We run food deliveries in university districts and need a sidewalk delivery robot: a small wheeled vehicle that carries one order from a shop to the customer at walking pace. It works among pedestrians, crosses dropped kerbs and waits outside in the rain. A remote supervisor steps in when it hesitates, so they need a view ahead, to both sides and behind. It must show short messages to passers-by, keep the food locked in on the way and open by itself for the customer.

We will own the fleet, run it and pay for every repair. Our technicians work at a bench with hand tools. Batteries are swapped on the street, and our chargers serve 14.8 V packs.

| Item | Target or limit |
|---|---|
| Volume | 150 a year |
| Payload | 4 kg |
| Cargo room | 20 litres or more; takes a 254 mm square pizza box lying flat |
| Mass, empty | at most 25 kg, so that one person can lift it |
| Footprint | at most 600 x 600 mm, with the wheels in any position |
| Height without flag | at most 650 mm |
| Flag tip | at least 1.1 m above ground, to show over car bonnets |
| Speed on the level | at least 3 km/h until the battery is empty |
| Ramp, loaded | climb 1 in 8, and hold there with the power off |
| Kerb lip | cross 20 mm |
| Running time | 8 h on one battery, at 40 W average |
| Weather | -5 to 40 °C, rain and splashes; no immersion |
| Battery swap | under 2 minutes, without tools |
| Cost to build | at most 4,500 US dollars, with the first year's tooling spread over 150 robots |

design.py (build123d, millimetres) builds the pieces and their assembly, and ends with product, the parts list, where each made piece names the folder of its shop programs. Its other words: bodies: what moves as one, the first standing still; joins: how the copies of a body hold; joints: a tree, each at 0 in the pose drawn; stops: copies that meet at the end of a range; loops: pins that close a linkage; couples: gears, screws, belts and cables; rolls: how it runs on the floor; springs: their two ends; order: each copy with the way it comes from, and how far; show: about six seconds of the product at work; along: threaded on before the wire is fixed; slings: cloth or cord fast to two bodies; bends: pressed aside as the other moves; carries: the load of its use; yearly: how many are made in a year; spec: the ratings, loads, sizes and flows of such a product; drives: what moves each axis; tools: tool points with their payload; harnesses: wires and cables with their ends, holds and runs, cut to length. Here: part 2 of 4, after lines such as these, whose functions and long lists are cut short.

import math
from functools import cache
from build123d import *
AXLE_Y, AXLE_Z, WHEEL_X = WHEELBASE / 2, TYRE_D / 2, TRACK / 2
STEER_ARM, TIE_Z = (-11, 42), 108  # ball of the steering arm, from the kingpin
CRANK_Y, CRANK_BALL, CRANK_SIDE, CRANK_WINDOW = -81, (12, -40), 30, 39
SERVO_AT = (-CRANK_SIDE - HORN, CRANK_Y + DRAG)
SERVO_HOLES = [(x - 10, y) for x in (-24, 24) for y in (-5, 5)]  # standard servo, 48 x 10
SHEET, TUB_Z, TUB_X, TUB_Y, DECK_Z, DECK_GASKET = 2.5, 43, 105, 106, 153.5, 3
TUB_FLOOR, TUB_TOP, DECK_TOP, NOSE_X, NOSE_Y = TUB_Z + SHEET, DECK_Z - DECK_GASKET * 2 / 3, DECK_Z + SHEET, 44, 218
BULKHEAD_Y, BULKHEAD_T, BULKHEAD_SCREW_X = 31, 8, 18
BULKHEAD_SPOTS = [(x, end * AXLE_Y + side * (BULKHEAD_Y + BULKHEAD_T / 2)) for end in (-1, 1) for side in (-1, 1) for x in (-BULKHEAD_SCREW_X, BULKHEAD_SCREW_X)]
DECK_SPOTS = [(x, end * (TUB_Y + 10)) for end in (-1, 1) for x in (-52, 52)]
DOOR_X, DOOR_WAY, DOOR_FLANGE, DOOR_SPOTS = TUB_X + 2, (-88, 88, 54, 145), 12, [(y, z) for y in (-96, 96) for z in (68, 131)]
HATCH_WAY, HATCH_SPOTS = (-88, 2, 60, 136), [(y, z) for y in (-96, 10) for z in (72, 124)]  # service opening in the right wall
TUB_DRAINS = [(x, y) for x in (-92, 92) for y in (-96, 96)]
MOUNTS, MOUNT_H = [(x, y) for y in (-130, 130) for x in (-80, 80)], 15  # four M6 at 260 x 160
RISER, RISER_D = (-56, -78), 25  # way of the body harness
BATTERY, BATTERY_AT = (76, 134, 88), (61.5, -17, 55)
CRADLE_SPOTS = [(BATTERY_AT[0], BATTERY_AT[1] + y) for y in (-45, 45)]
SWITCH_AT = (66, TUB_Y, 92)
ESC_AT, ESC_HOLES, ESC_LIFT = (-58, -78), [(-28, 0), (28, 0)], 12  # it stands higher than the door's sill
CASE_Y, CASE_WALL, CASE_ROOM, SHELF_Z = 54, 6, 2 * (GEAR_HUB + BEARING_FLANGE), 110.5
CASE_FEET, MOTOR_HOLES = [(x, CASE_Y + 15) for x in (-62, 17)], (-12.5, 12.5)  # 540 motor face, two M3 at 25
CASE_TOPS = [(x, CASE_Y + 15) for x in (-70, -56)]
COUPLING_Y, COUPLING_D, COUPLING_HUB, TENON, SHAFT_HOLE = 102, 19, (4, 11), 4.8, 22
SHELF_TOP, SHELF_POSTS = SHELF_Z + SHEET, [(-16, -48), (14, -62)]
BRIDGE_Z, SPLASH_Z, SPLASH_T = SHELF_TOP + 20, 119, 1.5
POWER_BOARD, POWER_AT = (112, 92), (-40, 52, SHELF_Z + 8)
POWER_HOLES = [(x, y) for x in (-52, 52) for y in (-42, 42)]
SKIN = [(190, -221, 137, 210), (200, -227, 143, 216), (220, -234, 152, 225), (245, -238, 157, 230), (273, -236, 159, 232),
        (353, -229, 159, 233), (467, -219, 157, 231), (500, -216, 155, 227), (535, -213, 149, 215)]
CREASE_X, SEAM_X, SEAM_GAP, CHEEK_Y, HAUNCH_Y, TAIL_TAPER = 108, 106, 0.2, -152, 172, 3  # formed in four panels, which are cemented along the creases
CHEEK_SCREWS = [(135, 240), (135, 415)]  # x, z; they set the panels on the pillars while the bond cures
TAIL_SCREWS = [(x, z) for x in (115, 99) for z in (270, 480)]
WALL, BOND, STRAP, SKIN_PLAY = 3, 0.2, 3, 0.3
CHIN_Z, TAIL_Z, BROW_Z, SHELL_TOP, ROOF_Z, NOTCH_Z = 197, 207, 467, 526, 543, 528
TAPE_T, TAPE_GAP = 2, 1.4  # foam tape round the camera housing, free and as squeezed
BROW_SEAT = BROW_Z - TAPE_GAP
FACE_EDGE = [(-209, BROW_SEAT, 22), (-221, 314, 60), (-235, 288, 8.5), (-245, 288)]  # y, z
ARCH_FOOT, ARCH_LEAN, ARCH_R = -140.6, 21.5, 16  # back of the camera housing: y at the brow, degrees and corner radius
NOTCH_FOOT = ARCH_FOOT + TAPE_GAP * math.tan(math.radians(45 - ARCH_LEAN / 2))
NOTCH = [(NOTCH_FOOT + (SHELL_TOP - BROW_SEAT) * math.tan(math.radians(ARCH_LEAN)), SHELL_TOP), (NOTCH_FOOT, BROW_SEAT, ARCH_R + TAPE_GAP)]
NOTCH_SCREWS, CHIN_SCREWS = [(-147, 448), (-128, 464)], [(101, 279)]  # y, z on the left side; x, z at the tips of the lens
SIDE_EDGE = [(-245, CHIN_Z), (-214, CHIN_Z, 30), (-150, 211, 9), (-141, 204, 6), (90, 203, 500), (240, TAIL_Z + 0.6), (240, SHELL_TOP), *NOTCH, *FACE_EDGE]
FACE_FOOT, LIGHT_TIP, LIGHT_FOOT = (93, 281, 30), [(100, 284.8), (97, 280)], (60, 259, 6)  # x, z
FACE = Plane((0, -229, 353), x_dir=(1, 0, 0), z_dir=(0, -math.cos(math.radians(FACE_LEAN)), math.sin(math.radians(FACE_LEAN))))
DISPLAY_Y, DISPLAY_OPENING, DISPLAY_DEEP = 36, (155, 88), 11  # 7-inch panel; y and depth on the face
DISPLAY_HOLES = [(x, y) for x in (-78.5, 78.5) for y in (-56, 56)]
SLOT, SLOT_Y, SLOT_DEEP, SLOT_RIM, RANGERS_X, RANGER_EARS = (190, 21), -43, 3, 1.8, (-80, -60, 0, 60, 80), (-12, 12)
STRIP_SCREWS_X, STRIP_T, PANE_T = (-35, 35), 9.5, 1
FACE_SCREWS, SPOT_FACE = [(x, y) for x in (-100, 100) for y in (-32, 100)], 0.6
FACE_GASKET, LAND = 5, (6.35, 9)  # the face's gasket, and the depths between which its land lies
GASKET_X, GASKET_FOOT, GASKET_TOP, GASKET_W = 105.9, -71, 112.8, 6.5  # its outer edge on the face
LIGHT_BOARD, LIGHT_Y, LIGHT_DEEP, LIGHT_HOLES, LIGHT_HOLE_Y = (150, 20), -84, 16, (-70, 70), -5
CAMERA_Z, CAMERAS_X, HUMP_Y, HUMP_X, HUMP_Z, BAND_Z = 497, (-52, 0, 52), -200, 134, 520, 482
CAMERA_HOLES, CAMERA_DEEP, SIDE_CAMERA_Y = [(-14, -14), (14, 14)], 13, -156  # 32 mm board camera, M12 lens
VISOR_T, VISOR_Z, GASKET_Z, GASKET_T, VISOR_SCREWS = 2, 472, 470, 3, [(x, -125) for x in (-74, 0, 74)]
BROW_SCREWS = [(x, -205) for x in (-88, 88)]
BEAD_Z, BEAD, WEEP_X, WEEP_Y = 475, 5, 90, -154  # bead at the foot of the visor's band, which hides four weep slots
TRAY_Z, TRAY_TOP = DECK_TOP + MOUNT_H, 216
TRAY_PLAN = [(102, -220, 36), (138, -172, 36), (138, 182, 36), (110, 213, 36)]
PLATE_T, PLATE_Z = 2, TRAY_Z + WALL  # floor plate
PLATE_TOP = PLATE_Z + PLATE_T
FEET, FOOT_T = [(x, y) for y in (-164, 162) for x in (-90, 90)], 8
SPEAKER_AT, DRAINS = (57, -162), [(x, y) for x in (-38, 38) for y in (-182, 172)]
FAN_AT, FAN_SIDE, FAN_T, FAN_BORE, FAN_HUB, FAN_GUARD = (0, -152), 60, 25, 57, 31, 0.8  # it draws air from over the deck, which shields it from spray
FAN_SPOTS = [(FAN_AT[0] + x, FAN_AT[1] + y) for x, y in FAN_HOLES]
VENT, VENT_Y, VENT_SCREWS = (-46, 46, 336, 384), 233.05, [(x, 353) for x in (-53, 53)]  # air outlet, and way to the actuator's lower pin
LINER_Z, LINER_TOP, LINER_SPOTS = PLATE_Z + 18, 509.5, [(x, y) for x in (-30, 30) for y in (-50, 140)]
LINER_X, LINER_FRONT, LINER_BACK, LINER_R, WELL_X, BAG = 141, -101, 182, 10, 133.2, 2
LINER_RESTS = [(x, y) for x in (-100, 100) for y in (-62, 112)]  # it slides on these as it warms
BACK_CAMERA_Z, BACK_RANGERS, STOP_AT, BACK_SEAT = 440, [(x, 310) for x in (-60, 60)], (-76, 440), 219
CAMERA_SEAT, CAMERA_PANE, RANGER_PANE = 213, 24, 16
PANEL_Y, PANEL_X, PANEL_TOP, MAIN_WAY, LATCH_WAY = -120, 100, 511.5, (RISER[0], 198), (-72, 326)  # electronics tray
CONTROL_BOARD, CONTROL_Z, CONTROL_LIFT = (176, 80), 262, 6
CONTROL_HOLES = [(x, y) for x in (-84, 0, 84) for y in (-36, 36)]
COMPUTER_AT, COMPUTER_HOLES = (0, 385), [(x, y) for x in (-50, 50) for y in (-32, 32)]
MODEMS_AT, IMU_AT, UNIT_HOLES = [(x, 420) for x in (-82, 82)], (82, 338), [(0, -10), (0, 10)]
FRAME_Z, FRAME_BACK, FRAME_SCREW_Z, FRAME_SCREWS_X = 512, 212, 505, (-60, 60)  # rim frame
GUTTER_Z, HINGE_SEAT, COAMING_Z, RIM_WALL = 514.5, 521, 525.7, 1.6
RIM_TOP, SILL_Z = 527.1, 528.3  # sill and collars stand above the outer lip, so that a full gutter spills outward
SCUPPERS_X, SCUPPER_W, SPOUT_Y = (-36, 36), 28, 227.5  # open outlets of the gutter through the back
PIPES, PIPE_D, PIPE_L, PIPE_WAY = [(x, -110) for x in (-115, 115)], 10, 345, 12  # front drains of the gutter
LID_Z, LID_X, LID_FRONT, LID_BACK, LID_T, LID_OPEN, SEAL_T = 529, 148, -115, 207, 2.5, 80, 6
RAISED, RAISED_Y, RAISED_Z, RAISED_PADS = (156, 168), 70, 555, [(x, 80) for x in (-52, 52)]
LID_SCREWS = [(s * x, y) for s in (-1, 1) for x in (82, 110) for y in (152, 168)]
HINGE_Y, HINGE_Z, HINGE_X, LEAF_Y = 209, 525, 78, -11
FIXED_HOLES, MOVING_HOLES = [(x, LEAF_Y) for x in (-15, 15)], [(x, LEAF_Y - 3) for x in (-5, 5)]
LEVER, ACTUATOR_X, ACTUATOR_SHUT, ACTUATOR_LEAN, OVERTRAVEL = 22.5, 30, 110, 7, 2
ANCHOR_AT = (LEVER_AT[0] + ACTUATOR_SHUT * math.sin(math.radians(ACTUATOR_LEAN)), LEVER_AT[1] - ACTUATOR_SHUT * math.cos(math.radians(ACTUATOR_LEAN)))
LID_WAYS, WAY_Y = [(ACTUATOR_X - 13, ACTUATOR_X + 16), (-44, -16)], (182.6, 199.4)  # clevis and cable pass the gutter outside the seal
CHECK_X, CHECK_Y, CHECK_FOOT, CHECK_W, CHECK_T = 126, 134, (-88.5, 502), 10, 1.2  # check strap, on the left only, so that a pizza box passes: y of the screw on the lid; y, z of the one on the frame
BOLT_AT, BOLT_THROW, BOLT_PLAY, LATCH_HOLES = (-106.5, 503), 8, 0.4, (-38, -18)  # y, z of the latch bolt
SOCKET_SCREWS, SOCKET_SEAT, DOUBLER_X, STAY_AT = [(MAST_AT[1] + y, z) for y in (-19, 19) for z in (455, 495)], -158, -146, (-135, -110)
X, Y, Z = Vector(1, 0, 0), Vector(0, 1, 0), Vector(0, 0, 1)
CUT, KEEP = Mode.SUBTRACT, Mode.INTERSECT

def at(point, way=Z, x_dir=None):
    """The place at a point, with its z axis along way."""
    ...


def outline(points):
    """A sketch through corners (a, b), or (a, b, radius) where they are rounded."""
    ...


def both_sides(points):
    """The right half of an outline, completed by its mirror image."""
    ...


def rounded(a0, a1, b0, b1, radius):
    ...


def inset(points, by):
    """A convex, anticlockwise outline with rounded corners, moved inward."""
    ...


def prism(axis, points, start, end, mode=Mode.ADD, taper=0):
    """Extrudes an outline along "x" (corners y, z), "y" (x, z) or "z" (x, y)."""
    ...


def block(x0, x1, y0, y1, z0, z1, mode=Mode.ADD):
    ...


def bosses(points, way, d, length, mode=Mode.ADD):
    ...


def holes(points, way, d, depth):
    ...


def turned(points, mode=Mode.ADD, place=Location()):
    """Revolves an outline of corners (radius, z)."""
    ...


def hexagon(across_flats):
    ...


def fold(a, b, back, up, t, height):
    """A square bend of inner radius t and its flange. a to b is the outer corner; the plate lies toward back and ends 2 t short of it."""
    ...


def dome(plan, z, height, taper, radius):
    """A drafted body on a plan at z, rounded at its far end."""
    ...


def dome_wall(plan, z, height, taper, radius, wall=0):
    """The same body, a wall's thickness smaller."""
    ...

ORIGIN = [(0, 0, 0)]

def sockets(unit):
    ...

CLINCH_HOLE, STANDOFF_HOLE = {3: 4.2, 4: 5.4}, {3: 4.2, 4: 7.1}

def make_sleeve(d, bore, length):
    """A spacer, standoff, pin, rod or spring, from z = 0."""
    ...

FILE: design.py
# Chassis, drawn where it stands

def make_tub():
    """Floor and both side walls, with the battery's opening on the left and the service opening on the right; a tongue runs under each axle."""
    flat, tip = TUB_X - 2 * SHEET, AXLE_Y + BULKHEAD_Y + BULKHEAD_T + 4
    with BuildPart() as tub:
        prism("z", both_sides([(27, -tip, 4), (27, -TUB_Y, 8), (flat, -TUB_Y), (flat, TUB_Y), (27, TUB_Y, 8), (27, tip, 4)]), TUB_Z, TUB_FLOOR)
        fold((-TUB_X, -TUB_Y, TUB_Z), (-TUB_X, TUB_Y, TUB_Z), X, Z, SHEET, TUB_TOP - TUB_Z)
        fold((TUB_X, -TUB_Y, TUB_Z), (TUB_X, TUB_Y, TUB_Z), -X, Z, SHEET, TUB_TOP - TUB_Z)
        prism("x", rounded(*DOOR_WAY, 4), TUB_X - SHEET, TUB_X, CUT)
        holes([(TUB_X, y, z) for y, z in DOOR_SPOTS], -X, CLINCH_HOLE[4], SHEET)
        prism("x", rounded(*HATCH_WAY, 4), SHEET - TUB_X, -TUB_X, CUT)
        holes([(-TUB_X, y, z) for y, z in HATCH_SPOTS], X, CLINCH_HOLE[4], SHEET)
        holes([(x, y, TUB_Z) for x, y in TUB_DRAINS], Z, 6, SHEET)
        holes([(x, y, TUB_Z) for x, y in BULKHEAD_SPOTS + CASE_FEET + SHELF_POSTS], Z, 4.5, SHEET)
        holes([(x, y, TUB_Z) for x, y in CRADLE_SPOTS] + [(ESC_AT[0] + x, ESC_AT[1] + y, TUB_Z) for x, y in ESC_HOLES], Z, 3.4, SHEET)
    return tub.part


def end_wall(end):
    """Closes the tub at the front (-1) or back (1), welded tight all round, with a flange for the deck."""
    y, inner, half = end * TUB_Y, end * (TUB_Y - SHEET), TUB_X - SHEET
    prism("y", both_sides([(half, TUB_FLOOR, SHEET + 0.2), (half, TUB_TOP - 2 * SHEET)]), inner, y)
    for x0, x1 in ((-half, -CRANK_WINDOW), (CRANK_WINDOW, half)) if end < 0 else ((-half, half),):
        fold((x0, inner, TUB_TOP), (x1, inner, TUB_TOP), -Z, Y * end, SHEET, 19)
    holes([(0, inner, AXLE_Z)], Y * end, SHAFT_HOLE, SHEET)
    holes([(x, b, TUB_TOP) for x, b in DECK_SPOTS], -Z, CLINCH_HOLE[4], SHEET)


def make_front_wall():
    with BuildPart() as wall:
        end_wall(-1)
        prism("y", rounded(-CRANK_WINDOW, CRANK_WINDOW, TIE_Z - 11, DECK_Z + 9, 4), -TUB_Y, SHEET - TUB_Y, CUT)  # the bellcrank swings here
    return wall.part


def make_back_wall():
    with BuildPart() as wall:
        end_wall(1)
        holes([SWITCH_AT], -Y, 12.3, SHEET)
    return wall.part


def make_deck():
    """The tub's lid; its ends fold down as nose and tail."""
    tip = NOSE_Y - 2 * SHEET
    with BuildPart() as deck:
        half = [(NOSE_X, tip), (NOSE_X, 144, 6), (TUB_X, 144, 18)]
        prism("z", both_sides([*[(p[0], -p[1], *p[2:]) for p in half], *half[::-1]]), DECK_Z, DECK_TOP)
        for end in (-1, 1):
            fold((-NOSE_X, end * NOSE_Y, DECK_TOP), (NOSE_X, end * NOSE_Y, DECK_TOP), -Y * end, -Z, SHEET, 10)
            prism("y", both_sides([(NOSE_X, TUB_Z + 2, 10), (NOSE_X, DECK_TOP - 8)]), end * NOSE_Y, end * (NOSE_Y - SHEET))
        holes([(x, y, DECK_Z) for x, y in BULKHEAD_SPOTS + DECK_SPOTS], Z, 4.8, SHEET)
        holes([(x, y, DECK_Z) for x, y in MOUNTS], Z, 6.6, SHEET)
        holes([(*RISER, DECK_Z)], Z, RISER_D, SHEET)
    return deck.part


def make_deck_gasket():
    """Closed-cell foam on the tub's rim, squeezed by a third once the deck lies on the bulkheads"""
    with BuildPart() as gasket:
        prism("z", rounded(-TUB_X, TUB_X, -TUB_Y - 17, TUB_Y + 17, 2), -DECK_GASKET, 0)
        prism("z", rounded(7 - TUB_X, TUB_X - 7, 6 - TUB_Y, TUB_Y - 6, 4), -DECK_GASKET, 0, CUT)
        holes([(x, y, 0) for x, y in DECK_SPOTS], -Z, 5, DECK_GASKET)
    return gasket.part


DOOR_EDGE = rounded(-TUB_Y, TUB_Y, TUB_Z + 2 * SHEET, TUB_TOP, 5)
HATCH_EDGE = rounded(-103, 17, 52, 144, 5)


def make_battery_door():
    """A channel: its flanges keep it flat on the gasket between the screws"""
    low, high = DOOR_EDGE[0][1] - 2 * PLATE_T, TUB_TOP + 2 * PLATE_T
    with BuildPart() as door:
        block(DOOR_X, DOOR_X + PLATE_T, -TUB_Y, TUB_Y, low + 2 * PLATE_T, TUB_TOP)
        for z, back in ((low, Z), (high, -Z)):
            fold((DOOR_X, -TUB_Y, z), (DOOR_X, TUB_Y, z), back, X, PLATE_T, DOOR_FLANGE)
        fillet(door.edges().filter_by(Axis.Z).group_by(Axis.X)[-1], 4)
        holes([(DOOR_X, y, z) for y, z in DOOR_SPOTS], X, 5, PLATE_T)
    return door.part


def make_service_cover():
    """Behind it lie the motor controller and the plug at which body and chassis part"""
    with BuildPart() as cover:
        prism("x", HATCH_EDGE, -DOOR_X, -DOOR_X - SHEET)
        holes([(-DOOR_X, y, z) for y, z in HATCH_SPOTS], -X, 5, SHEET)
    return cover.part


def wall_gasket(edge, way, spots):
    """Closed-cell foam round an opening of the tub, squeezed by a third"""
    with BuildPart() as gasket:
        prism("z", edge, -DECK_GASKET, 0)
        prism("z", rounded(*way, 4), -DECK_GASKET, 0, CUT)
        holes([(y, z, 0) for y, z in spots], -Z, 5, DECK_GASKET)
    return gasket.part


def make_door_gasket():
    return wall_gasket(DOOR_EDGE, DOOR_WAY, DOOR_SPOTS)


def make_cover_gasket():
    return wall_gasket(HATCH_EDGE, HATCH_WAY, HATCH_SPOTS)


def make_battery_pad():
    """Soft foam on the door, about 10 kPa as squeezed, that presses the battery into its cradle"""
    with BuildPart() as pad:
        prism("z", rounded(-50, 50, -15, 15, 5), 0, 10)
    return pad.part


def make_battery_cradle():
    """The battery slides in freely on its ribs, between two cheeks and under two hoops"""
    x, y, low, top = BATTERY[0] / 2, BATTERY[1] / 2 + 0.5, TUB_FLOOR - BATTERY_AT[2], BATTERY[2] + 0.8
    with BuildPart() as cradle:
        prism("z", rounded(-x - 3, x - 2, -y - 3, y + 3, 2), low, 14)
        for start in (-34, -4):
            prism("x", rounded(-y - 3, y + 3, low, top + 4, 2), start, start + 12)
            prism("y", [(start + 7, top), (start + 12, top), (start + 12, top + 2)], -y, y, CUT)  # lead-in
        block(-x, x, -y, y, 0, top, CUT)
        for y0, y1 in ((-y, -49), (-41, -2), (2, 41), (49, y)):
            prism("z", rounded(-x + 1, x - 5, y0 + 1, y1 - 1, 3), low, 0, CUT)
        holes([(0, b - BATTERY_AT[1], low) for a, b in CRADLE_SPOTS], Z, 2.3, 8)
    return cradle.part


def make_shelf():
    """Carries servo, bellcrank and power board"""
    sx, sy = SERVO_AT
    with BuildPart() as shelf:
        prism("z", [(20, -93, 5), (20, 101, 4), (-99, 101, 4), (-99, -2, 3), (-91, -6, 3), (-91, sy - 18, 4), (-24, sy - 18, 8), (-24, -93, 5)], SHELF_Z, SHELF_TOP)
        prism("z", rounded(sx - 30.3, sx + 10.3, sy - 10.3, sy + 10.3, 2), SHELF_Z, SHELF_TOP, CUT)
        holes([(sx + x, sy + y, SHELF_Z) for x, y in SERVO_HOLES], Z, 3.4, SHEET)
        holes([(x, y, SHELF_Z) for x, y in CASE_TOPS + SHELF_POSTS], Z, 4.5, SHEET)
        holes([(0, CRANK_Y, SHELF_Z)], Z, 6, SHEET)
        holes([(POWER_AT[0] + x, POWER_AT[1] + y, SHELF_Z) for x, y in POWER_HOLES], Z, STANDOFF_HOLE[3], SHEET)
    return shelf.part


def make_pivot_bridge():
    """Holds the top of the bellcrank's pivot"""
    with BuildPart() as bridge:
        prism("z", [(-6, CRANK_Y - 8, 5), (7, CRANK_Y - 8, 5), (21, -68, 5), (21, -57, 5), (-13, -41, 5), (-23, -41, 5), (-23, -52, 5)], BRIDGE_Z, BRIDGE_Z + SHEET)
        holes([(x, y, BRIDGE_Z) for x, y in SHELF_POSTS], Z, 4.5, SHEET)
        holes([(0, CRANK_Y, BRIDGE_Z)], Z, 6, SHEET)
    return bridge.part


def splash_lip(edge):
    """Two rubber lips close the front wall's window; they meet on the bellcrank's neck, which parts them as it swings"""
    half, neck = CRANK_WINDOW + 10, math.copysign(2, edge - SPLASH_Z)
    with BuildPart() as lip:
        prism("z", both_sides([(6.8, neck), (7.3, 0), (half, 0), (half, edge - SPLASH_Z, 2)]), 0, SPLASH_T)
    return lip.part


def make_lower_splash_lip():
    return splash_lip(AXLE_Z + SHAFT_HOLE / 2 + 0.5)


def make_upper_splash_lip():
    return splash_lip(TUB_TOP - 0.1)


def board(size, spots):
    with BuildPart() as laminate:
        prism("z", rounded(-size[0] / 2, size[0] / 2, -size[1] / 2, size[1] / 2, 2), 0, 1.6)
        holes([(x, y, 0) for x, y in spots], Z, 3.2, 1.6)
    return laminate.part


def make_power_board():
    return board(POWER_BOARD, POWER_HOLES)


def make_battery():
    with BuildPart() as pack:
        Box(*BATTERY, align=(Align.CENTER, Align.CENTER, Align.MIN))
        fillet(pack.edges().filter_by(Axis.X), 4)
        sockets("Battery")
    return pack.part


def make_battery_strap():
    """The pack's webbing pull loop: it lies along the outer face, and its eye stands free behind the pack"""
    x, eye, radius, web = BATTERY[0] / 2, BATTERY[1] / 2 + 19, 11, 1.2
    with BuildPart() as strap:
        block(x, x + web, -25, eye, 3, 23)
        bosses([(x - radius - 0.1, eye, 3)], Z, 2 * (radius + web), 20)
        holes([(x - radius - 0.1, eye, 3)], Z, 2 * radius, 20)
    return strap.part


def make_motor_controller():
    with BuildPart() as case:
        prism("z", rounded(-34, 34, -20, 20, 3), 0, 20)
        with Locations((0, 0, 20)):
            with GridLocations(5, 1, 5, 1):
                Box(2.5, 40, 6, mode=CUT)
        holes([(x, y, 0) for x, y in ESC_HOLES], Z, 3, 7)
        sockets("Motor controller")
    return case.part


def make_controller_post():
    """A male-female standoff, M3."""
    with BuildPart() as post:
        prism("z", hexagon(5.5), 0, ESC_LIFT)
        bosses([(0, 0, ESC_LIFT)], Z, 3, 6)
        holes(ORIGIN, Z, 3, 7)
    return post.part


def make_main_switch():
    """A sealed toggle switch with its boot nut; the panel's outer face is z = 0."""
    with BuildPart() as switch:
        block(-14.5, 14.5, -9, 9, -SHEET - 18, -SHEET)
        turned([(0, -SHEET), (6, -SHEET), (6, 8), (2, 8), (3, 20, 1.5), (0, 20)])
    return switch.part


# The skin, and the shell that is cut from it

def skin_row(z):
    """Front, half width and back at a height, on curves that pass through the rows and never overshoot them."""
    rates = [[(q - p) / (b[0] - a[0]) for p, q in zip(a, b)] for a, b in zip(SKIN, SKIN[1:])]
    slopes = [rates[0], *([2 * p * q / (p + q) if p * q > 0 else 0 for p, q in zip(a, b)] for a, b in zip(rates, rates[1:])), rates[-1]]
    k = min(max(sum(row[0] <= z for row in SKIN) - 1, 0), len(SKIN) - 2)
    h = SKIN[k + 1][0] - SKIN[k][0]
    t = (z - SKIN[k][0]) / h
    return [(1 + 2 * t) * (1 - t) ** 2 * a + t * (1 - t) ** 2 * h * p + t * t * (3 - 2 * t) * b + t * t * (t - 1) * h * q
            for a, b, p, q in zip(SKIN[k], SKIN[k + 1], slopes[k], slopes[k + 1])][1:]


def skin_at(z, wall=0):
    """The same, a wall's thickness further in."""
    return [v + way * wall * math.hypot(1, b - a) for v, a, b, way in zip(skin_row(z), skin_row(z - 0.5), skin_row(z + 0.5), (1, -1, -1))]


def skin_section(z, wall):
    """Flat front and back, creased into round cheeks and haunches, and slightly crowned sides."""
    front, half, back = skin_at(z, wall)
    crease, edges = CREASE_X - wall / 5, []
    for s in (1, -1):
        cheek, haunch = (s * half, CHEEK_Y, z), (s * (half - TAIL_TAPER), HAUNCH_Y, z)
        edges += [Edge.make_tangent_arc(cheek, -Y, (s * crease, front, z)), Edge.make_three_point_arc(cheek, (s * half, 0, z), haunch),
                  Edge.make_tangent_arc(haunch, Y, (s * crease, back, z))]
    return Wire([*edges, *(Edge.make_line((-crease, y, z), (crease, y, z)) for y in (front, back))])


@cache
def skin(wall=0):
    return Solid.make_loft([skin_section(z, wall) for z in range(SKIN[0][0], SKIN[-1][0] + 1, 15)])


def shell_wall(outer=0, inner=WALL):
    add(skin(outer))
    add(skin(inner), mode=CUT)


def on_skin(spots, end):
    """Places on the outside of the front (-1) or the back (1), with z pointing outward."""
    hits = [max(skin(0).find_intersection_points(Axis((x, 0, z), Y)), key=lambda hit: hit[0].Y * end) for x, z in spots]
    return [at(point + normal * SKIN_PLAY, normal) for point, normal in hits]


def on_left_side(spots):
    """The same on the left side."""
    hits = [max(skin(0).find_intersection_points(Axis((0, y, z), X)), key=lambda hit: hit[0].X) for y, z in spots]
    return [at(point + normal * SKIN_PLAY, normal, normal.cross(Z)) for point, normal in hits]


def panel_holes(places):
    with Locations(*places):
        holes([(0, 0, 1)], -Z, 2.5, WALL + 2)


def pillar_bosses(places):
    with Locations(*places):
        bosses([(0, 0, -WALL - 1.5)], -Z, 6, 6.5)
        holes(ORIGIN, -Z, 1.7, 12)


def on_face(x, y, deep=0):
    return FACE.from_local_coords((x, y, -deep))


def face_prism(points, start, end, mode=Mode.ADD):
    """Extrudes an outline on the face from one depth to another."""
    extrude(FACE.offset(-start) * outline(points), end - start, dir=INWARD, mode=mode)


INWARD = -FACE.z_dir
CHIN_EDGE = both_sides([(SEAM_X - SEAM_GAP, CHIN_Z), (SEAM_X - SEAM_GAP, FACE_EDGE[-1][1]), *LIGHT_TIP, LIGHT_FOOT])
BACK_HOLES = [(0, BACK_CAMERA_Z, 18), *[(x, z, 10) for x, z in BACK_RANGERS], (*STOP_AT, 25), *[(x, z, 3.4) for x, z in VENT_SCREWS]]  # x, z, diameter


def side_shell(more_holes=()):
    with BuildPart() as shell:
        shell_wall()
        prism("x", SIDE_EDGE, SEAM_X, 170, KEEP)
        panel_holes([*on_skin(CHEEK_SCREWS, -1), *on_skin(TAIL_SCREWS[:2], 1), *more_holes])
    return shell.part


def make_left_shell():
    return side_shell(on_left_side(NOTCH_SCREWS))


def make_right_shell():
    with BuildPart() as shell:
        mirror(side_shell(), Plane.YZ)
        holes([(-170, y, z) for y, z in SOCKET_SCREWS], X, 3.4, 25)
    return shell.part


def make_chin():
    with BuildPart() as chin:
        shell_wall()
        prism("y", CHIN_EDGE, -250, -200, KEEP)
        panel_holes(on_skin(both_sides(CHIN_SCREWS), -1))
    return chin.part


def scupper(x, grow=0, top=SHELL_TOP):
    """The notch in the back panel through which the gutter spills"""
    half, low, radius = SCUPPER_W / 2 + grow, FRAME_Z - SKIN_PLAY - grow, 8.3 + grow
    return [(x + half, top), (x + half, low, radius), (x - half, low, radius), (x - half, top)]


BACK_EDGE = both_sides([(SEAM_X - SEAM_GAP, TAIL_Z), (SEAM_X - SEAM_GAP, SHELL_TOP)])
VENT_EDGE = rounded(*VENT, 9)
BACK_OPENINGS = [VENT_EDGE, *[scupper(x, top=SHELL_TOP + 8) for x in SCUPPERS_X]]


def make_back_panel():
    with BuildPart() as panel:
        shell_wall()
        prism("y", BACK_EDGE, 200, 250, KEEP)
        for opening in BACK_OPENINGS:
            prism("y", opening, 200, 250, CUT)
        for x, z, d in BACK_HOLES:
            holes([(x, 200, z)], Y, d, 50)
        holes([(x, 200, FRAME_SCREW_Z) for x in FRAME_SCREWS_X], Y, 9, 50)
        panel_holes(on_skin(both_sides(TAIL_SCREWS[2:]), 1))
    return panel.part


def make_vent_grille():
    """Louvres that fall outward let the warm air out and keep the rain off"""
    x, low, high = VENT[1:]
    with BuildPart() as grille:
        prism("y", rounded(-x - 13, x + 13, low - 6, high + 6, 10), VENT_Y, VENT_Y + 2.5)
        fillet(grille.faces().sort_by(Axis.Y)[-1].edges(), 1.5)
        prism("y", inset(VENT_EDGE, 0.5), VENT_Y - 8, VENT_Y)
        for z in range(low + 3, high - 15, 8):
            prism("x", [(VENT_Y + 3, z), (VENT_Y + 3, z + 6), (VENT_Y - 9, z + 16), (VENT_Y - 9, z + 10)], 5 - x, x - 5, CUT)
        holes([(a, VENT_Y, b) for a, b in VENT_SCREWS], Y, 3.4, 3)
    return grille.part


def make_face_panel():
    gap = 0.4
    with BuildPart() as face:
        shell_wall()
        prism("x", [(-160, BROW_Z), (-160, BROW_Z + 1), (-245, BROW_Z + 1), (-245, 270), (-215, 270), (-215, 288)], -170, 170, KEEP)
        for s in (1, -1):
            prism("x", [(-150, 260), (-150, BROW_SEAT + gap), *[(p[0] - gap, p[1] + gap, *p[2:]) for p in FACE_EDGE], (-245, 260)], s * (SEAM_X - gap), s * 170, CUT)
        prism("y", both_sides([(FACE_FOOT[0], FACE_FOOT[1] + gap, FACE_FOOT[2]), (SEAM_X + 13, 295 + gap), (142, 295), (142, BROW_SEAT)]), -250, -150, KEEP)
        for grow, start, end, mode in ((2, 1, SLOT_DEEP + 2, Mode.ADD), (0, -1, SLOT_DEEP, CUT)):
            w, h = SLOT[0] / 2 + grow, SLOT[1] / 2 + grow
            face_prism(rounded(-w, w, SLOT_Y - h, SLOT_Y + h, h - 0.1), start, end, mode)
        rim = inset(rounded(-w, w, SLOT_Y - h, SLOT_Y + h, h - 0.1), -SLOT_RIM - 1)
        extrude(FACE.offset(1) * outline(rim), SLOT_RIM + 1.5, dir=INWARD, taper=45, mode=CUT)
        for y, half in ((GASKET_FOOT + 9, 84), (GASKET_TOP - 13, 88)):  # ribs that keep the edges flat on the gasket
            face_prism(both_sides([(half, y), (half, y + 2.4)]), 2, 18)
        w, h = DISPLAY_OPENING[0] / 2, DISPLAY_OPENING[1] / 2
        face_prism(rounded(-w, w, DISPLAY_Y - h, DISPLAY_Y + h, 1), -1, 5, CUT)
        face_prism(rounded(-w - 5.5, w + 5.5, DISPLAY_Y - h - 5.5, DISPLAY_Y + h + 5.5, 2), 1.5, 5, CUT)  # rebate of the window
        bosses([on_face(x, DISPLAY_Y + y, 2) for x, y in DISPLAY_HOLES], INWARD, 7.5, DISPLAY_DEEP - 2)
        holes([on_face(x, DISPLAY_Y + y, 2) for x, y in DISPLAY_HOLES], INWARD, 2.3, DISPLAY_DEEP)
        holes([on_face(x, SLOT_Y) for x in RANGERS_X], INWARD, 10, 8)
        holes([on_face(x, SLOT_Y) for x in STRIP_SCREWS_X] + [on_face(x, y, -1) for x, y in FACE_SCREWS], INWARD, 3.4, 8)
        for x, y in FACE_SCREWS:  # dimples
            turned([(0, 0), (3, 0), (7 if y > 0 else 4, 1), (0, 1)], CUT, at(on_face(x, y, SPOT_FACE), -INWARD))
    return face.part


FACE_GASKET_EDGE = both_sides([(FACE_FOOT[0] - 0.5, GASKET_FOOT, FACE_FOOT[2]), (GASKET_X, GASKET_FOOT + 7.5, 4), (GASKET_X, GASKET_TOP, 1)])
FACE_STOPS = [rounded(x - 3.2, x + 3.2, *((y - 11, y + 4) if y > 0 else (y - 3, y + 12)), 3) for x, y in FACE_SCREWS]  # they set the gasket's squeeze


def make_face_gasket():
    """Soft foam all round behind the face, of the lid seal's grade, squeezed by a third"""
    low = GASKET_FOOT + GASKET_W
    with BuildPart() as gasket:
        prism("z", FACE_GASKET_EDGE, 0, FACE_GASKET)
        prism("z", both_sides([(88, low, 4), (98.5, SLOT_Y - 12, 4), (98.5, SLOT_Y + 4, 2), (93, SLOT_Y + 10, 2), (93, GASKET_TOP - GASKET_W, 3)]), 0, FACE_GASKET, CUT)
        for stop in FACE_STOPS:
            prism("z", stop, 0, FACE_GASKET, CUT)
    return gasket.part


def gasket_seat():
    foot, corner = inset(FACE_GASKET_EDGE, -0.3)[:2]
    face_prism(both_sides([foot, corner, (corner[0], GASKET_TOP + 7)]), 0, LAND[0], CUT)


def make_display_window():
    w, h = DISPLAY_OPENING[0] / 2 + 5, DISPLAY_OPENING[1] / 2 + 5
    with BuildPart() as pane:
        prism("z", rounded(-w, w, -h, h, 2), -2, 0)
    return pane.part


def make_light_lens():
    """Flat opal sheet under the face; y is the height above the floor."""
    with BuildPart() as lens:
        prism("z", both_sides([(LIGHT_FOOT[0], LIGHT_FOOT[1] + 0.6, 3.5), (95, 279.4), (95, FACE_FOOT[1] - 0.4)]), -WALL, 0)
    return lens.part


def make_sensor_window():
    """Bonded behind the slot, it keeps the rain from the rangefinders"""
    with BuildPart() as pane:
        prism("z", rounded(-89, 89, -8, 8, 3), 0, PANE_T)
        holes([(x, 0, 0) for x in STRIP_SCREWS_X], Z, 3.4, PANE_T)
    return pane.part


def make_rangefinder_window():
    return make_sleeve(RANGER_PANE, 0, PANE_T)


def make_camera_window():
    return make_sleeve(CAMERA_PANE, 0, PANE_T)


def make_sensor_strip():
    """Holds the five rangefinders behind the slot."""
    with BuildPart() as strip:
        prism("z", rounded(-89, 89, -8, 8, 3), -STRIP_T, 0)
        for x in RANGERS_X:
            prism("z", rounded(x - 6, x + 6, -16, 16, 3), -STRIP_T, 0)
        holes([(x, 0, 0) for x in RANGERS_X], -Z, 9.5, STRIP_T)
        holes([(x, y, 0) for x in RANGERS_X for y in RANGER_EARS], -Z, 1.7, STRIP_T)
        holes([(x, 0, 0) for x in STRIP_SCREWS_X], -Z, 2.3, STRIP_T)
    return strip.part


def strap(thickness=STRAP):
    """A wall that lies a glue line behind the shell."""
    shell_wall(WALL + BOND, WALL + BOND + thickness)


def leg(foot, root):
    """Reaches from the shell, over the tray's lip, to the floor plate."""
    (x, y), end = foot, math.copysign(1, foot[1])
    side = [(abs(y) - 8, PLATE_TOP), (181, PLATE_TOP), (204, 200, 10), (206, 219), (root, 219), (root + 4, 246), (195, 232, 6), (192, 204, 10), (176, PLATE_TOP + FOOT_T), (abs(y) - 8, PLATE_TOP + FOOT_T)]
    prism("x", [(end * p[0], *p[1:]) for p in side], x - 6, x + 6)
    holes([(x, y, PLATE_TOP)], Z, 5, FOOT_T)


def front_pillar(more_bosses=()):
    """Bonded behind chin and cheek; it carries the face and the camera housing, and its arm doubles the corner of the notch"""
    x, y = BROW_SCREWS[1]
    with BuildPart() as pillar:
        strap()
        face_prism([(92, GASKET_FOOT - 3), (GASKET_X + 1.7, GASKET_FOOT + 4), (GASKET_X + 1.7, 120), (92, 120)], WALL + 1.5, LAND[1])
        face_prism(rounded(92, GASKET_X + 6, GASKET_FOOT + 10, 120, 1), LAND[0] - 0.4, LAND[1] + 2)  # ties the gasket's land to the cheek
        arm = [(-191.5, 440, 6), (-120, 440, 6), (-120, 472, 4), (-132, 472), (-144, BROW_SEAT - 1), (-152, BROW_SEAT)]
        prism("x", [(-245, 219), (-206, 219), *arm, (-245, BROW_SEAT)], 83, 170, KEEP)
        prism("y", both_sides([(80, 250), (92, 256, 4), (92, 480)]), -250, -180, CUT)
        prism("z", rounded(x - 7, x + 7, -215.5, y + 5, 2), BROW_Z - 9, BROW_Z)
        bosses([on_face(*p, LAND[0] + 1) for p in FACE_SCREWS[2:]], INWARD, 8, 7)
        pillar_bosses([*on_skin(CHEEK_SCREWS + CHIN_SCREWS, -1), *more_bosses])
        gasket_seat()
        for stop in FACE_STOPS[2:]:
            face_prism(stop, WALL + 0.1, LAND[1])
        holes([on_face(*p) for p in FACE_SCREWS[2:]], INWARD, 2.3, 16)
        holes([(x, y, BROW_Z)], -Z, 2.3, 9)
        leg(FEET[1], 229)
    return pillar.part


def make_left_front_pillar():
    return front_pillar(on_left_side(NOTCH_SCREWS))


def make_right_front_pillar():
    with BuildPart() as pillar:
        mirror(front_pillar(), Plane.YZ)
    return pillar.part


def make_left_back_pillar():
    """Bonded across the back seam"""
    with BuildPart() as pillar:
        strap(STRAP + 1)
        prism("y", [(83, 219), (122, 219), (122, FRAME_Z - 2), (92, FRAME_Z - 2), (92, 256, 4), (83, 250)], 180, 250, KEEP)
        leg(FEET[3], 220)
        pillar_bosses(on_skin(TAIL_SCREWS, 1))
    return pillar.part


def make_right_back_pillar():
    with BuildPart() as pillar:
        mirror(make_left_back_pillar(), Plane.YZ)
    return pillar.part


def make_light_bracket():
    """Bonded behind the chin; it closes the gasket's land from pillar to pillar, and carries the lens and the light board"""
    half, top = 92 - BOND, GASKET_FOOT + GASKET_W + 1
    with BuildPart() as bracket:
        strap()
        face_prism(both_sides([(half + 1, GASKET_FOOT - 3), (half + 1, top + 1)]), WALL + 1.5, LAND[1])
        face_prism(both_sides([(79, -108, 5), (79, -97, 3), (half, -91), (half, top)]), 0, 20, KEEP)
        face_prism(both_sides([(78, GASKET_FOOT - 1), (78, GASKET_FOOT + 1)]), LAND[1] - 1, LIGHT_DEEP + 6)  # roof over the board
        gasket_seat()
        face_prism(both_sides([(55, LIGHT_Y - 7, 2), (72, LIGHT_Y + 9, 2)]), 0, 10, CUT)
        bosses([on_face(x, LIGHT_Y + LIGHT_HOLE_Y, WALL + BOND + 1.5) for x in LIGHT_HOLES], INWARD, 7, LIGHT_DEEP - WALL - BOND - 1.5)
        holes([on_face(x, LIGHT_Y + LIGHT_HOLE_Y, 6) for x in LIGHT_HOLES], INWARD, 2.3, LIGHT_DEEP)
    return bracket.part


def back_seats(spots, y, panes, d):
    """Bosses for a sensor's screws, and room for its window."""
    bosses([(x, y, z) for x, z in spots], Y, 6, 227.5 - y)
    holes([(x, y, z) for x, z in spots], Y, 1.7, 7)
    holes([(x, 200, z) for x, z in panes], Y, d + 1, 50)


def make_back_strip():
    """Bonded behind the back panel; it frames the vent, and carries its grille and both back rangefinders"""
    x, z = BACK_RANGERS[1]
    with BuildPart() as strip:
        strap()
        prism("y", both_sides([(x + 12, z - 17, 5), (x + 12, z + 17, 5), (x, z + 29, 5), (x, VENT[3] - 12, 4), (VENT[1] + 0.5, VENT[3] - 12, 4), (VENT[1] + 0.5, VENT[2] - 0.5, 9)]), 180, 250, KEEP)
        bosses([(a, BACK_SEAT + 3, b) for a, b in VENT_SCREWS], Y, 7.5, 6)
        holes([(a, BACK_SEAT, b) for a, b in VENT_SCREWS], Y, 2.3, 14)
        back_seats([(a, b + ear) for a, b in BACK_RANGERS for ear in RANGER_EARS], BACK_SEAT, BACK_RANGERS, RANGER_PANE)
    return strip.part

def make_back_rail():
    """Bonded behind the back panel; it carries the back camera, the stop button, the lid's actuator and the rim frame"""
    with BuildPart() as rail:
        strap()
        prism("y", [(-91.5, 421, 5), (ACTUATOR_X - 20, 421, 5), (ACTUATOR_X - 20, 385, 5), (ACTUATOR_X + 20, 385, 5), (ACTUATOR_X + 20, 490, 8),
                    (80, 490, 5), (80, FRAME_Z - 0.3, 3), (-91.5, FRAME_Z - 0.3, 3)], 180, 250, KEEP)
        prism("y", rounded(-72, 0, 462, 490, 8), 180, 250, CUT)
        back_seats([(x, BACK_CAMERA_Z - z) for x, z in CAMERA_HOLES], CAMERA_SEAT, [(0, BACK_CAMERA_Z)], CAMERA_PANE)
        y, z = ANCHOR_AT
        prism("x", [(y - 6, z - 6, 4), (228, z - 14), (228, z + 6), (y - 6, z + 6, 4)], ACTUATOR_X - 8, ACTUATOR_X + 8)
        block(ACTUATOR_X - 4.2, ACTUATOR_X + 4.2, y - 7, y + 8, z - 14, z + 7, CUT)
        holes([(ACTUATOR_X - 8, y, z)], X, 4.2, 16)
        bosses([(STOP_AT[0], BACK_SEAT + 5, STOP_AT[1])], Y, 28, 3)
        holes([(STOP_AT[0], BACK_SEAT + 8, STOP_AT[1])], Y, 25, 10)
        holes([(STOP_AT[0], 200, STOP_AT[1])], Y, 16.3, 50)
        bosses([(x, FRAME_BACK, FRAME_SCREW_Z) for x in FRAME_SCREWS_X], Y, 13, 8.5)
        holes([(x, FRAME_BACK + 7, FRAME_SCREW_Z) for x in FRAME_SCREWS_X], Y, 8.5, 20)
        holes([(x, 200, FRAME_SCREW_Z) for x in FRAME_SCREWS_X], Y, 4.8, 50)
    return rail.part


def tray_body(wall=0, top=TRAY_TOP):
    taper = 5
    return dome_wall(inset(both_sides(TRAY_PLAN), (TRAY_TOP - top) * math.tan(math.radians(taper))), top, TRAY_Z - top, taper, 26, wall)


SOUND_HOLES = [SPEAKER_AT, *[(SPEAKER_AT[0] + x, SPEAKER_AT[1] + y) for x, y in hexagon(17)]]


def floor_holes():
    holes([(x, y, TRAY_Z) for x, y in MOUNTS + DRAINS], Z, 7, 10)
    holes([(*RISER, TRAY_Z)], Z, RISER_D, 10)
    holes([(*FAN_AT, TRAY_Z)], Z, FAN_BORE, 10)
    holes([(x, y, TRAY_Z) for x, y in SOUND_HOLES], Z, 4, 10)


def make_lower_tray():
    with BuildPart() as tray:
        add(tray_body())
        add(tray_body(WALL), mode=CUT)
        floor_holes()
        holes([(x, y, TRAY_Z) for x, y in FAN_SPOTS], Z, 9, WALL)  # room for the fan's nuts
        holes([(x, y, TRAY_Z - 1) for x, y in PIPES], Z, PIPE_WAY, 20)
    return tray.part


# Cameras and visor

VISOR_PLAN = both_sides([(155, -217, 60), (155, -20, 60)])


def arch_edge(ahead=0, low=BROW_Z):
    """The back of the camera housing from a height upward, or a line ahead of it; corners y, z."""
    foot, knee = (ARCH_FOOT - ahead + (z - BROW_Z) * math.tan(math.radians(ARCH_LEAN)) for z in (low, NOTCH_Z))
    return [(foot, low), (knee, NOTCH_Z), (knee, 560)]


def arch_slab(near, far, low=GASKET_Z):
    return arch_edge(near, low) + arch_edge(far, low)[::-1]


ARCH_FLANGE, ARCH_GROOVE, ARCH_T = 1.5, (2.1, 5.3), 6.8
VISOR_EDGE = [(-230, VISOR_Z), (*arch_edge(ARCH_FLANGE + 0.4, VISOR_Z)[0], 6), *arch_edge(ARCH_FLANGE + 0.4)[1:], (-230, 560)]
HOUSING_EDGE = [(-230, BROW_Z), (*arch_edge()[0], ARCH_R), *arch_edge()[1:], (-230, 560)]
SILL_LINE = [(141.5, PANEL_Y + PLATE_T - RIM_WALL), (146, -115.8)]  # front of the rim frame, tucked under the arch


def visor_body(wall=0):
    return dome_wall(VISOR_PLAN, BROW_Z - 6, ROOF_Z - BROW_Z + 6, 3, 30, wall)


def make_visor():
    with BuildPart() as visor:
        add(visor_body())
        add(visor_body(VISOR_T), mode=CUT)
        prism("x", VISOR_EDGE, -170, 170, KEEP)
        holes([(x, y, ROOF_Z) for x, y in VISOR_SCREWS], -Z, 4, 5)
    return visor.part


CAMERA_PLACES = [*[at((x, HUMP_Y + CAMERA_DEEP, CAMERA_Z), -Y) for x in CAMERAS_X], *[at((s * (HUMP_X - CAMERA_DEEP), SIDE_CAMERA_Y, CAMERA_Z), X * s, Y * s) for s in (-1, 1)],
                 at((0, CAMERA_SEAT, BACK_CAMERA_Z), Y)]


def arch_tape(thickness):
    """A strip over the arch, from the floor of its groove outward."""
    with BuildPart(mode=Mode.PRIVATE) as strip:
        add(visor_body(VISOR_T + TAPE_GAP - thickness))
        add(visor_body(VISOR_T + TAPE_GAP), mode=CUT)
        prism("x", arch_slab(*ARCH_GROOVE), -170, 170, KEEP)
    return strip.part


def make_camera_housing():
    """The black band under the visor, the hump over the cameras and the arch into which it blends."""
    hump, knee = both_sides([(HUMP_X, HUMP_Y, 26), (HUMP_X, -60, 26)]), arch_edge()[1][0]
    with BuildPart() as housing:
        prism("x", [*arch_edge(ARCH_T, 450)[:2], (-130, 535), (-130, 560), (-100, 560), (-100, 450)], -170, 170)
        prism("x", [(-160, HUMP_Z - 1), (-160, HUMP_Z - 0.1), (-136, HUMP_Z, 22), (-128, ROOF_Z), (-120, ROOF_Z), (-120, HUMP_Z - 1)], 8 - HUMP_X, HUMP_X - 8)
        add(visor_body(VISOR_T + 0.4), mode=KEEP)
        with BuildPart(mode=Mode.ADD):  # flange behind the visor's edge, which meets the shell's
            add(skin(0.2))
            prism("x", arch_slab(-1, ARCH_FLANGE, BROW_Z), -170, 170, KEEP)
            block(-170, 170, -230, 0, BROW_Z, SHELL_TOP, KEEP)
        with BuildPart(mode=Mode.ADD) as band:
            prism("z", inset(VISOR_PLAN, -BEAD), BROW_Z, BEAD_Z)
            fillet(band.faces().sort_by(Axis.Z)[-1].edges(), 1.9)
            prism("z", inset(VISOR_PLAN, -3), BEAD_Z, BAND_Z)
            fillet(band.faces().sort_by(Axis.Z)[-1].edges(), 1.5)
            prism("z", inset(VISOR_PLAN, -0.3), GASKET_Z, BAND_Z, CUT)
            (side, front, _), weep = VISOR_PLAN[0], outline([(0, GASKET_Z), (1.9, GASKET_Z), (1.9, BROW_Z), (3.8, BROW_Z), (3.8, 472.6), (0, 475.4)])
            for s in (-1, 1):  # the trough round the visor's foot empties downward, outside both seals
                for place in (Plane((s * WEEP_X, front, 0), -Y, -X), Plane((s * side, WEEP_Y, 0), X * s, -Y * s)):
                    extrude(place * weep, 4, both=True, mode=CUT)
        add(dome(hump, BROW_Z, HUMP_Z - BROW_Z, 0, 7))
        add(dome_wall(hump, BROW_Z, HUMP_Z - BROW_Z, 0, 7, 2), mode=CUT)
        prism("x", [(-144, HUMP_Z - 3), (-133, 525, 12), (-129, 530.5), (-122.5, 530.5), (-122.5, HUMP_Z - 3)], 10 - HUMP_X, HUMP_X - 10, CUT)
        prism("x", HOUSING_EDGE, -170, 170, KEEP)
        add(arch_tape(TAPE_GAP), mode=CUT)
        with BuildPart(mode=CUT):  # room for the rim frame's sill, behind which the arch drips into the gutter
            prism("z", both_sides([*[(x + 0.2, y - 0.4) for x, y in SILL_LINE], (SILL_LINE[1][0] + 0.2, -100)]), FRAME_Z, ROOF_Z)
            prism("x", [(-125, FRAME_Z), (-125, SILL_Z + 2), (knee - 1.7, SILL_Z + 2), (knee + 0.3, SILL_Z), (knee + 0.3, FRAME_Z)], -170, 170, KEEP)
        face_prism(both_sides([(BROW_SCREWS[1][0] - 7.3, y) for y in (GASKET_TOP - GASKET_W - 1, GASKET_TOP + 3.5)]), *LAND)  # top of the face gasket's land
        with Locations(*CAMERA_PLACES[:5]):
            bosses([(x, y, 0) for x, y in CAMERA_HOLES], Z, 5.5, CAMERA_DEEP - 1.5)
            holes([(x, y, 0) for x, y in CAMERA_HOLES], Z, 1.7, 7)
            with Locations((0, 0, CAMERA_DEEP - 1.2)):
                Cone(7.5, 13, 3, mode=CUT)
        bosses([(x, y, ROOF_Z - VISOR_T) for x, y in VISOR_SCREWS], -Z, 6, 3)
        holes([(x, y, ROOF_Z) for x, y in VISOR_SCREWS], -Z, 2.3, 11)
        holes([(x, y, BROW_Z) for x, y in BROW_SCREWS], Z, 3.4, 4)
    return housing.part


def make_arch_tape():
    """With the visor gasket, on whose ends it stands, it closes the ring round the cameras' room"""
    return arch_tape(TAPE_T)


def make_housing_tape():
    """Seals the camera housing to the face's top edge and to the notches of both shells"""
    more = TAPE_T - TAPE_GAP
    lower = [(NOTCH[0][0] + more, SHELL_TOP), (NOTCH_FOOT + 0.7 * more, BROW_Z - TAPE_T, ARCH_R + TAPE_T), (-230, BROW_Z - TAPE_T), (-230, SHELL_TOP)]
    with BuildPart() as tape:
        shell_wall(0.3, 3.3)
        prism("x", lower, -170, 170, KEEP)
        prism("x", HOUSING_EDGE, -170, 170, CUT)
    return tape.part


def make_visor_gasket():
    with BuildPart() as gasket:
        prism("z", VISOR_PLAN, GASKET_Z, GASKET_Z + GASKET_T)
        prism("z", inset(VISOR_PLAN, 5), GASKET_Z, GASKET_Z + GASKET_T, CUT)
        block(-170, 170, -230, arch_edge(ARCH_GROOVE[1], GASKET_Z + 1.5)[0][0], BROW_Z, BAND_Z, KEEP)
        block(-152.2, 152.2, arch_edge(ARCH_T, GASKET_Z + 1.5)[0][0], 0, BROW_Z, BAND_Z, CUT)
    return gasket.part


# Inside the body

def make_floor_plate():
    with BuildPart() as plate:
        prism("z", inset(both_sides(TRAY_PLAN), 29), PLATE_Z, PLATE_TOP)
        for y0, y1 in ((-34, 36), (52, 116)):
            prism("z", rounded(-66, 66, y0, y1, 12), PLATE_Z, PLATE_TOP, CUT)
        floor_holes()
        holes([(x, y, PLATE_Z) for x, y in FEET], Z, 4, PLATE_T)
        holes([(x, y, PLATE_Z) for x, y in FAN_SPOTS], Z, CLINCH_HOLE[4], PLATE_T)
        holes([(x, y, PLATE_Z) for x, y in LINER_SPOTS + LINER_RESTS], Z, STANDOFF_HOLE[4], PLATE_T)
    return plate.part


def on_panel(x, z, lift=0):
    return at((x, PANEL_Y - lift, z), -Y)


UNIT_SPOTS = [(COMPUTER_AT[0] + x, COMPUTER_AT[1] + z) for x, z in COMPUTER_HOLES] + [(a + x, b + z) for a, b in [*MODEMS_AT, IMU_AT] for x, z in UNIT_HOLES]


def make_electronics_tray():
    """Stands between the nose and the liner; the front body mounts clamp its feet. Every unit is screwed to it from the front."""
    back = PANEL_Y + PLATE_T
    with BuildPart() as tray:
        prism("y", both_sides([(PANEL_X, PLATE_TOP + 2 * PLATE_T), (PANEL_X, PANEL_TOP, 8)]), PANEL_Y, back)
        for s in (-1, 1):  # the fan stands between the feet
            fold((s * (FAN_SIDE / 2 + 4), back, PLATE_TOP), (s * PANEL_X, back, PLATE_TOP), Z, -Y, PLATE_T, 22)
        holes([(x, y, PLATE_TOP) for x, y in MOUNTS[:2]], Z, 7, PLATE_T)
        holes([(x, PANEL_Y, z) for x, z in (MAIN_WAY, LATCH_WAY)], Y, RISER_D, PLATE_T)
        holes([(x, PANEL_Y, CONTROL_Z + z) for x, z in CONTROL_HOLES], Y, STANDOFF_HOLE[3], PLATE_T)
        holes([(x, PANEL_Y, z) for x, z in UNIT_SPOTS], Y, CLINCH_HOLE[3], PLATE_T)
        holes([(x, PANEL_Y, FRAME_SCREW_Z) for x in FRAME_SCREWS_X], Y, 4.8, PLATE_T)
        prism("y", rounded(LATCH_HOLES[0] - 6, LATCH_HOLES[1] + 6, BOLT_AT[1] - 6, PANEL_TOP + 9, 3), PANEL_Y, back, CUT)
    return tray.part


def liner_plan(wall=0):
    return rounded(wall - LINER_X, LINER_X - wall, LINER_FRONT + wall, LINER_BACK - wall, LINER_R - wall)


def liner_body(wall=0, top=LINER_TOP):
    """A square bin, which steps in to a well inside the lower tray."""
    floor, step = LINER_Z + wall, TRAY_TOP + 3 + wall / 4
    high, middle, low = (wall + (LINER_TOP - z) * math.tan(math.radians(0.3)) for z in (top, step + 13, floor))
    with BuildPart(mode=Mode.PRIVATE) as body:
        prism("y", both_sides([(WELL_X - wall - 0.2, floor, 12 - wall), (WELL_X - wall, step, 8 + wall), (LINER_X - middle, step + 13, 14 - wall), (LINER_X - high, top)]), -200, 200)
        prism("x", [(LINER_FRONT + low, floor), (LINER_BACK - low, floor), (LINER_BACK - high, top), (LINER_FRONT + high, top)], -200, 200, KEEP)
        ends = body.faces().sort_by(Axis.Y)
        fillet([e for end in (ends[0], ends[-1]) for e in end.edges() if e.center().Z < top - 1], LINER_R - wall)
    return body.part


def make_liner():
    with BuildPart() as liner:
        add(liner_body())
        add(liner_body(WALL), mode=CUT)
        holes([(x, y, LINER_Z) for x, y in LINER_SPOTS], Z, 5, WALL)
    return liner.part


def make_liner_gasket():
    """Foam between the liner's edge and the rim frame, wide enough for the moulding's scatter."""
    with BuildPart() as gasket:
        prism("z", liner_plan(-1.5), FRAME_Z - 4, FRAME_Z)
        prism("z", liner_plan(WALL + BAG), FRAME_Z - 4, FRAME_Z, CUT)
    return gasket.part


def make_bag():
    top = LINER_TOP - 6
    with BuildPart() as bag:
        add(Pos(0, 0, 2.2) * liner_body(WALL + 0.5, top))
        add(Pos(0, 0, 2.2) * liner_body(WALL + BAG, top), mode=CUT)
        for x in (-75, 75):  # hook-and-loop strips
            block(x - 12, x + 12, -60, 135, LINER_Z + WALL, LINER_Z + WALL + 3.5)
    return bag.part


HINGE_SPOTS = [[(s * HINGE_X + x, HINGE_Y + y) for s in (-1, 1) for x, y in leaf] for leaf in (FIXED_HOLES, MOVING_HOLES)]


def rim_slab(wall, low, high, mode=Mode.ADD):
    """The outline of the shell's top edge, a wall's thickness further in."""
    extrude(Pos(0, 0, low - SHELL_TOP) * Face(skin_section(SHELL_TOP, wall)), high - low, dir=Z, mode=mode)


def coaming(grow=0):
    """The line of the lid's seal, which closes the food's room and nothing else."""
    return liner_plan(WALL + BAG - grow)


MOUTH_FRONT = coaming()[0][1]


def make_rim_frame():
    """A gutter all round the mouth. Its lip laps over the shell's edge, its coaming meets the lid's seal, and it carries hinges, latch and check strap."""
    front, y, (corner, end) = PANEL_Y + PLATE_T, BOLT_AT[0], SILL_LINE
    with BuildPart() as frame:
        rim_slab(WALL + 0.8, FRAME_Z, RIM_TOP)
        rim_slab(0, SHELL_TOP + 0.1, RIM_TOP)
        for x in SCUPPERS_X:  # each spout has a flange that laps over its notch
            prism("y", scupper(x, -SKIN_PLAY, RIM_TOP), FRAME_BACK, SPOUT_Y)
            with BuildPart(mode=Mode.ADD):
                prism("x", [(216, RIM_TOP), (216, SHELL_TOP + 0.1), *[(skin_row(z)[2] + 0.8, z) for z in (SHELL_TOP + 0.1, 520, 514, 508)], (SPOUT_Y, 508), (SPOUT_Y, RIM_TOP)], x - 20, x + 20)
                prism("y", scupper(x, 3, RIM_TOP), 200, 240, KEEP)
        rim_slab(WALL + 0.8 + RIM_WALL, GUTTER_Z, RIM_TOP, CUT)
        for x in SCUPPERS_X:
            prism("y", scupper(x, FRAME_Z - SKIN_PLAY - GUTTER_Z, SHELL_TOP - 1.5), FRAME_BACK - 2, 240, CUT)
        prism("z", both_sides([*SILL_LINE, (170, end[1]), (170, 240)]), 500, ROOF_Z, KEEP)
        prism("z", both_sides([*SILL_LINE, (end[0] + 0.8, end[1]), (end[0] + 0.8, end[1] + RIM_WALL), (end[0] - 0.6, end[1] + RIM_WALL), (corner[0] - 0.6, front)]), FRAME_Z, SILL_Z)
        prism("z", coaming(2), FRAME_Z, COAMING_Z)
        for x0, x1 in LID_WAYS:  # collars; the seal covers their low side
            prism("x", [(coaming()[2][1], FRAME_Z), (coaming()[2][1], COAMING_Z), (WAY_Y[0] - 1.2, COAMING_Z), (WAY_Y[0] - 1.2, SILL_Z), (WAY_Y[1] + RIM_WALL, SILL_Z),
                        (WAY_Y[1] + RIM_WALL, FRAME_Z)], x0 - RIM_WALL, x1 + RIM_WALL)
            prism("x", [(WAY_Y[0], FRAME_Z), (WAY_Y[0], GUTTER_Z), (WAY_Y[0] - 2.2, HINGE_SEAT), (WAY_Y[0] - 2.2, SILL_Z), (WAY_Y[1], SILL_Z), (WAY_Y[1], FRAME_Z)], x0, x1, CUT)
        block(-5, 7, y - 8.5, MOUTH_FRONT, FRAME_Z, COAMING_Z)
        block(-5, 7, y - 8.5, y + 6.2, FRAME_Z, SILL_Z)
        prism("z", rounded(-3, 5, y - 7.2, y + 6.5, 1.5), FRAME_Z, SILL_Z, CUT)  # the striker passes
        for s in (-1, 1):
            block(s * HINGE_X - 20, s * HINGE_X + 20, HINGE_Y + LEAF_Y - 6, HINGE_Y + 4.5, FRAME_Z, HINGE_SEAT)
        prism("z", coaming(), FRAME_Z, COAMING_Z, CUT)
        # a ledge in the left front corner takes the check strap
        ledge = [(CHECK_X - 6, MOUTH_FRONT - 1), (CHECK_X + 11, MOUTH_FRONT - 1, 6), (CHECK_X + 11, CHECK_FOOT[0] + 6), (CHECK_X - 6, CHECK_FOOT[0] + 6, 5)]
        prism("z", ledge, FRAME_Z, HINGE_SEAT)
        bosses([(CHECK_X, *CHECK_FOOT)], Z, 11, FRAME_Z - CHECK_FOOT[1])
        holes([(CHECK_X, *CHECK_FOOT)], Z, 5, 9.5)
        holes([(a, b, FRAME_Z) for a, b in HINGE_SPOTS[0]], Z, 3.4, HINGE_SEAT - FRAME_Z)
        prism("y", both_sides([(72, FRAME_SCREW_Z - 8, 4), (72, FRAME_Z)]), front, front + SHEET)
        for face, way in ((front, 1), (FRAME_BACK, -1)):
            for x in FRAME_SCREWS_X:
                prism("y", rounded(x - 7, x + 7, FRAME_SCREW_Z - 6, GUTTER_Z, 2), face, face + 9 * way)
                holes([(x, face, FRAME_SCREW_Z)], Y * way, 5, 9)
        for x in LATCH_HOLES:  # slots, in which the latch is set to the shut lid
            prism("y", rounded(x - 1.7, x + 1.7, BOLT_AT[1] - 2.5, BOLT_AT[1] + 2.5, 1.65), front, front + SHEET, CUT)
        bosses([(*STAY_AT, FRAME_Z)], Z, 7.5, 5)
        holes([(*STAY_AT, FRAME_Z)], Z, 3.6, 5)
        pipes = [(a, b, FRAME_Z) for a, b in PIPES]
        bosses(pipes, -Z, PIPE_D + 3.6, 12)  # sockets, which leave the pipe's whole bore open
        holes(pipes, -Z, PIPE_D + 0.2, 12)
        holes(pipes, Z, PIPE_D - 2, GUTTER_Z - FRAME_Z)
        for a, b in PIPES:  # a hoop keeps leaves off each drain
            prism("y", [(a + p, GUTTER_Z + q, *r) for p, q, *r in both_sides([(4.2, 4, 2.5), (4.2, -1), (5.8, -1), (5.8, 5.6, 4)])], b - 0.8, b + 0.8)
    return frame.part


# Lid

LID_PLAN = both_sides([(LID_X, -190, 45), (LID_X, LID_BACK, 45)])
LID_PANEL_Z = LID_Z + 0.5


def lid_body(wall=0, skirt=0):
    """A crowned panel with a raised centre, cut off square at the visor."""
    low, w, h = LID_Z - 14, RAISED[0] / 2, RAISED[1] / 2
    with BuildPart(mode=Mode.PRIVATE) as body:
        add(dome_wall(inset(LID_PLAN, low - LID_Z), low, ROOF_Z - low, 45, 40, wall))
        prism("x", [(LID_FRONT + wall - 1, low - 1), (250, low - 1), (250, ROOF_Z + 1), (LID_FRONT + wall + 1, ROOF_Z + 1)], -170, 170, KEEP)
        fillet([e for e in body.faces().sort_by(Axis.Y)[0].edges() if e.center().Z > low + 1], 5.5 - wall)
        block(-170, 170, -200, 250, low - 1, LID_Z - skirt, CUT)
        add(dome_wall(rounded(-w - 3, w + 3, RAISED_Y - h - 3, RAISED_Y + h + 3, 18), ROOF_Z - 4, RAISED_Z - ROOF_Z + 4, 35, 5.5, wall))
        for x, y in RAISED_PADS:
            add(dome_wall(rounded(x - 14, x + 14, y - 21, y + 21, 11), RAISED_Z - 4, 6, 45, 4, wall))
    return body.part


def make_lid_skin():
    with BuildPart() as lid:
        add(lid_body())
        add(lid_body(LID_T), mode=CUT)
        prism("z", inset(LID_PLAN, 0.2), LID_Z, RAISED_Z + 5, KEEP)
        holes([(x, y, ROOF_Z) for x, y in LID_SCREWS], -Z, 4, 5)
    return lid.part
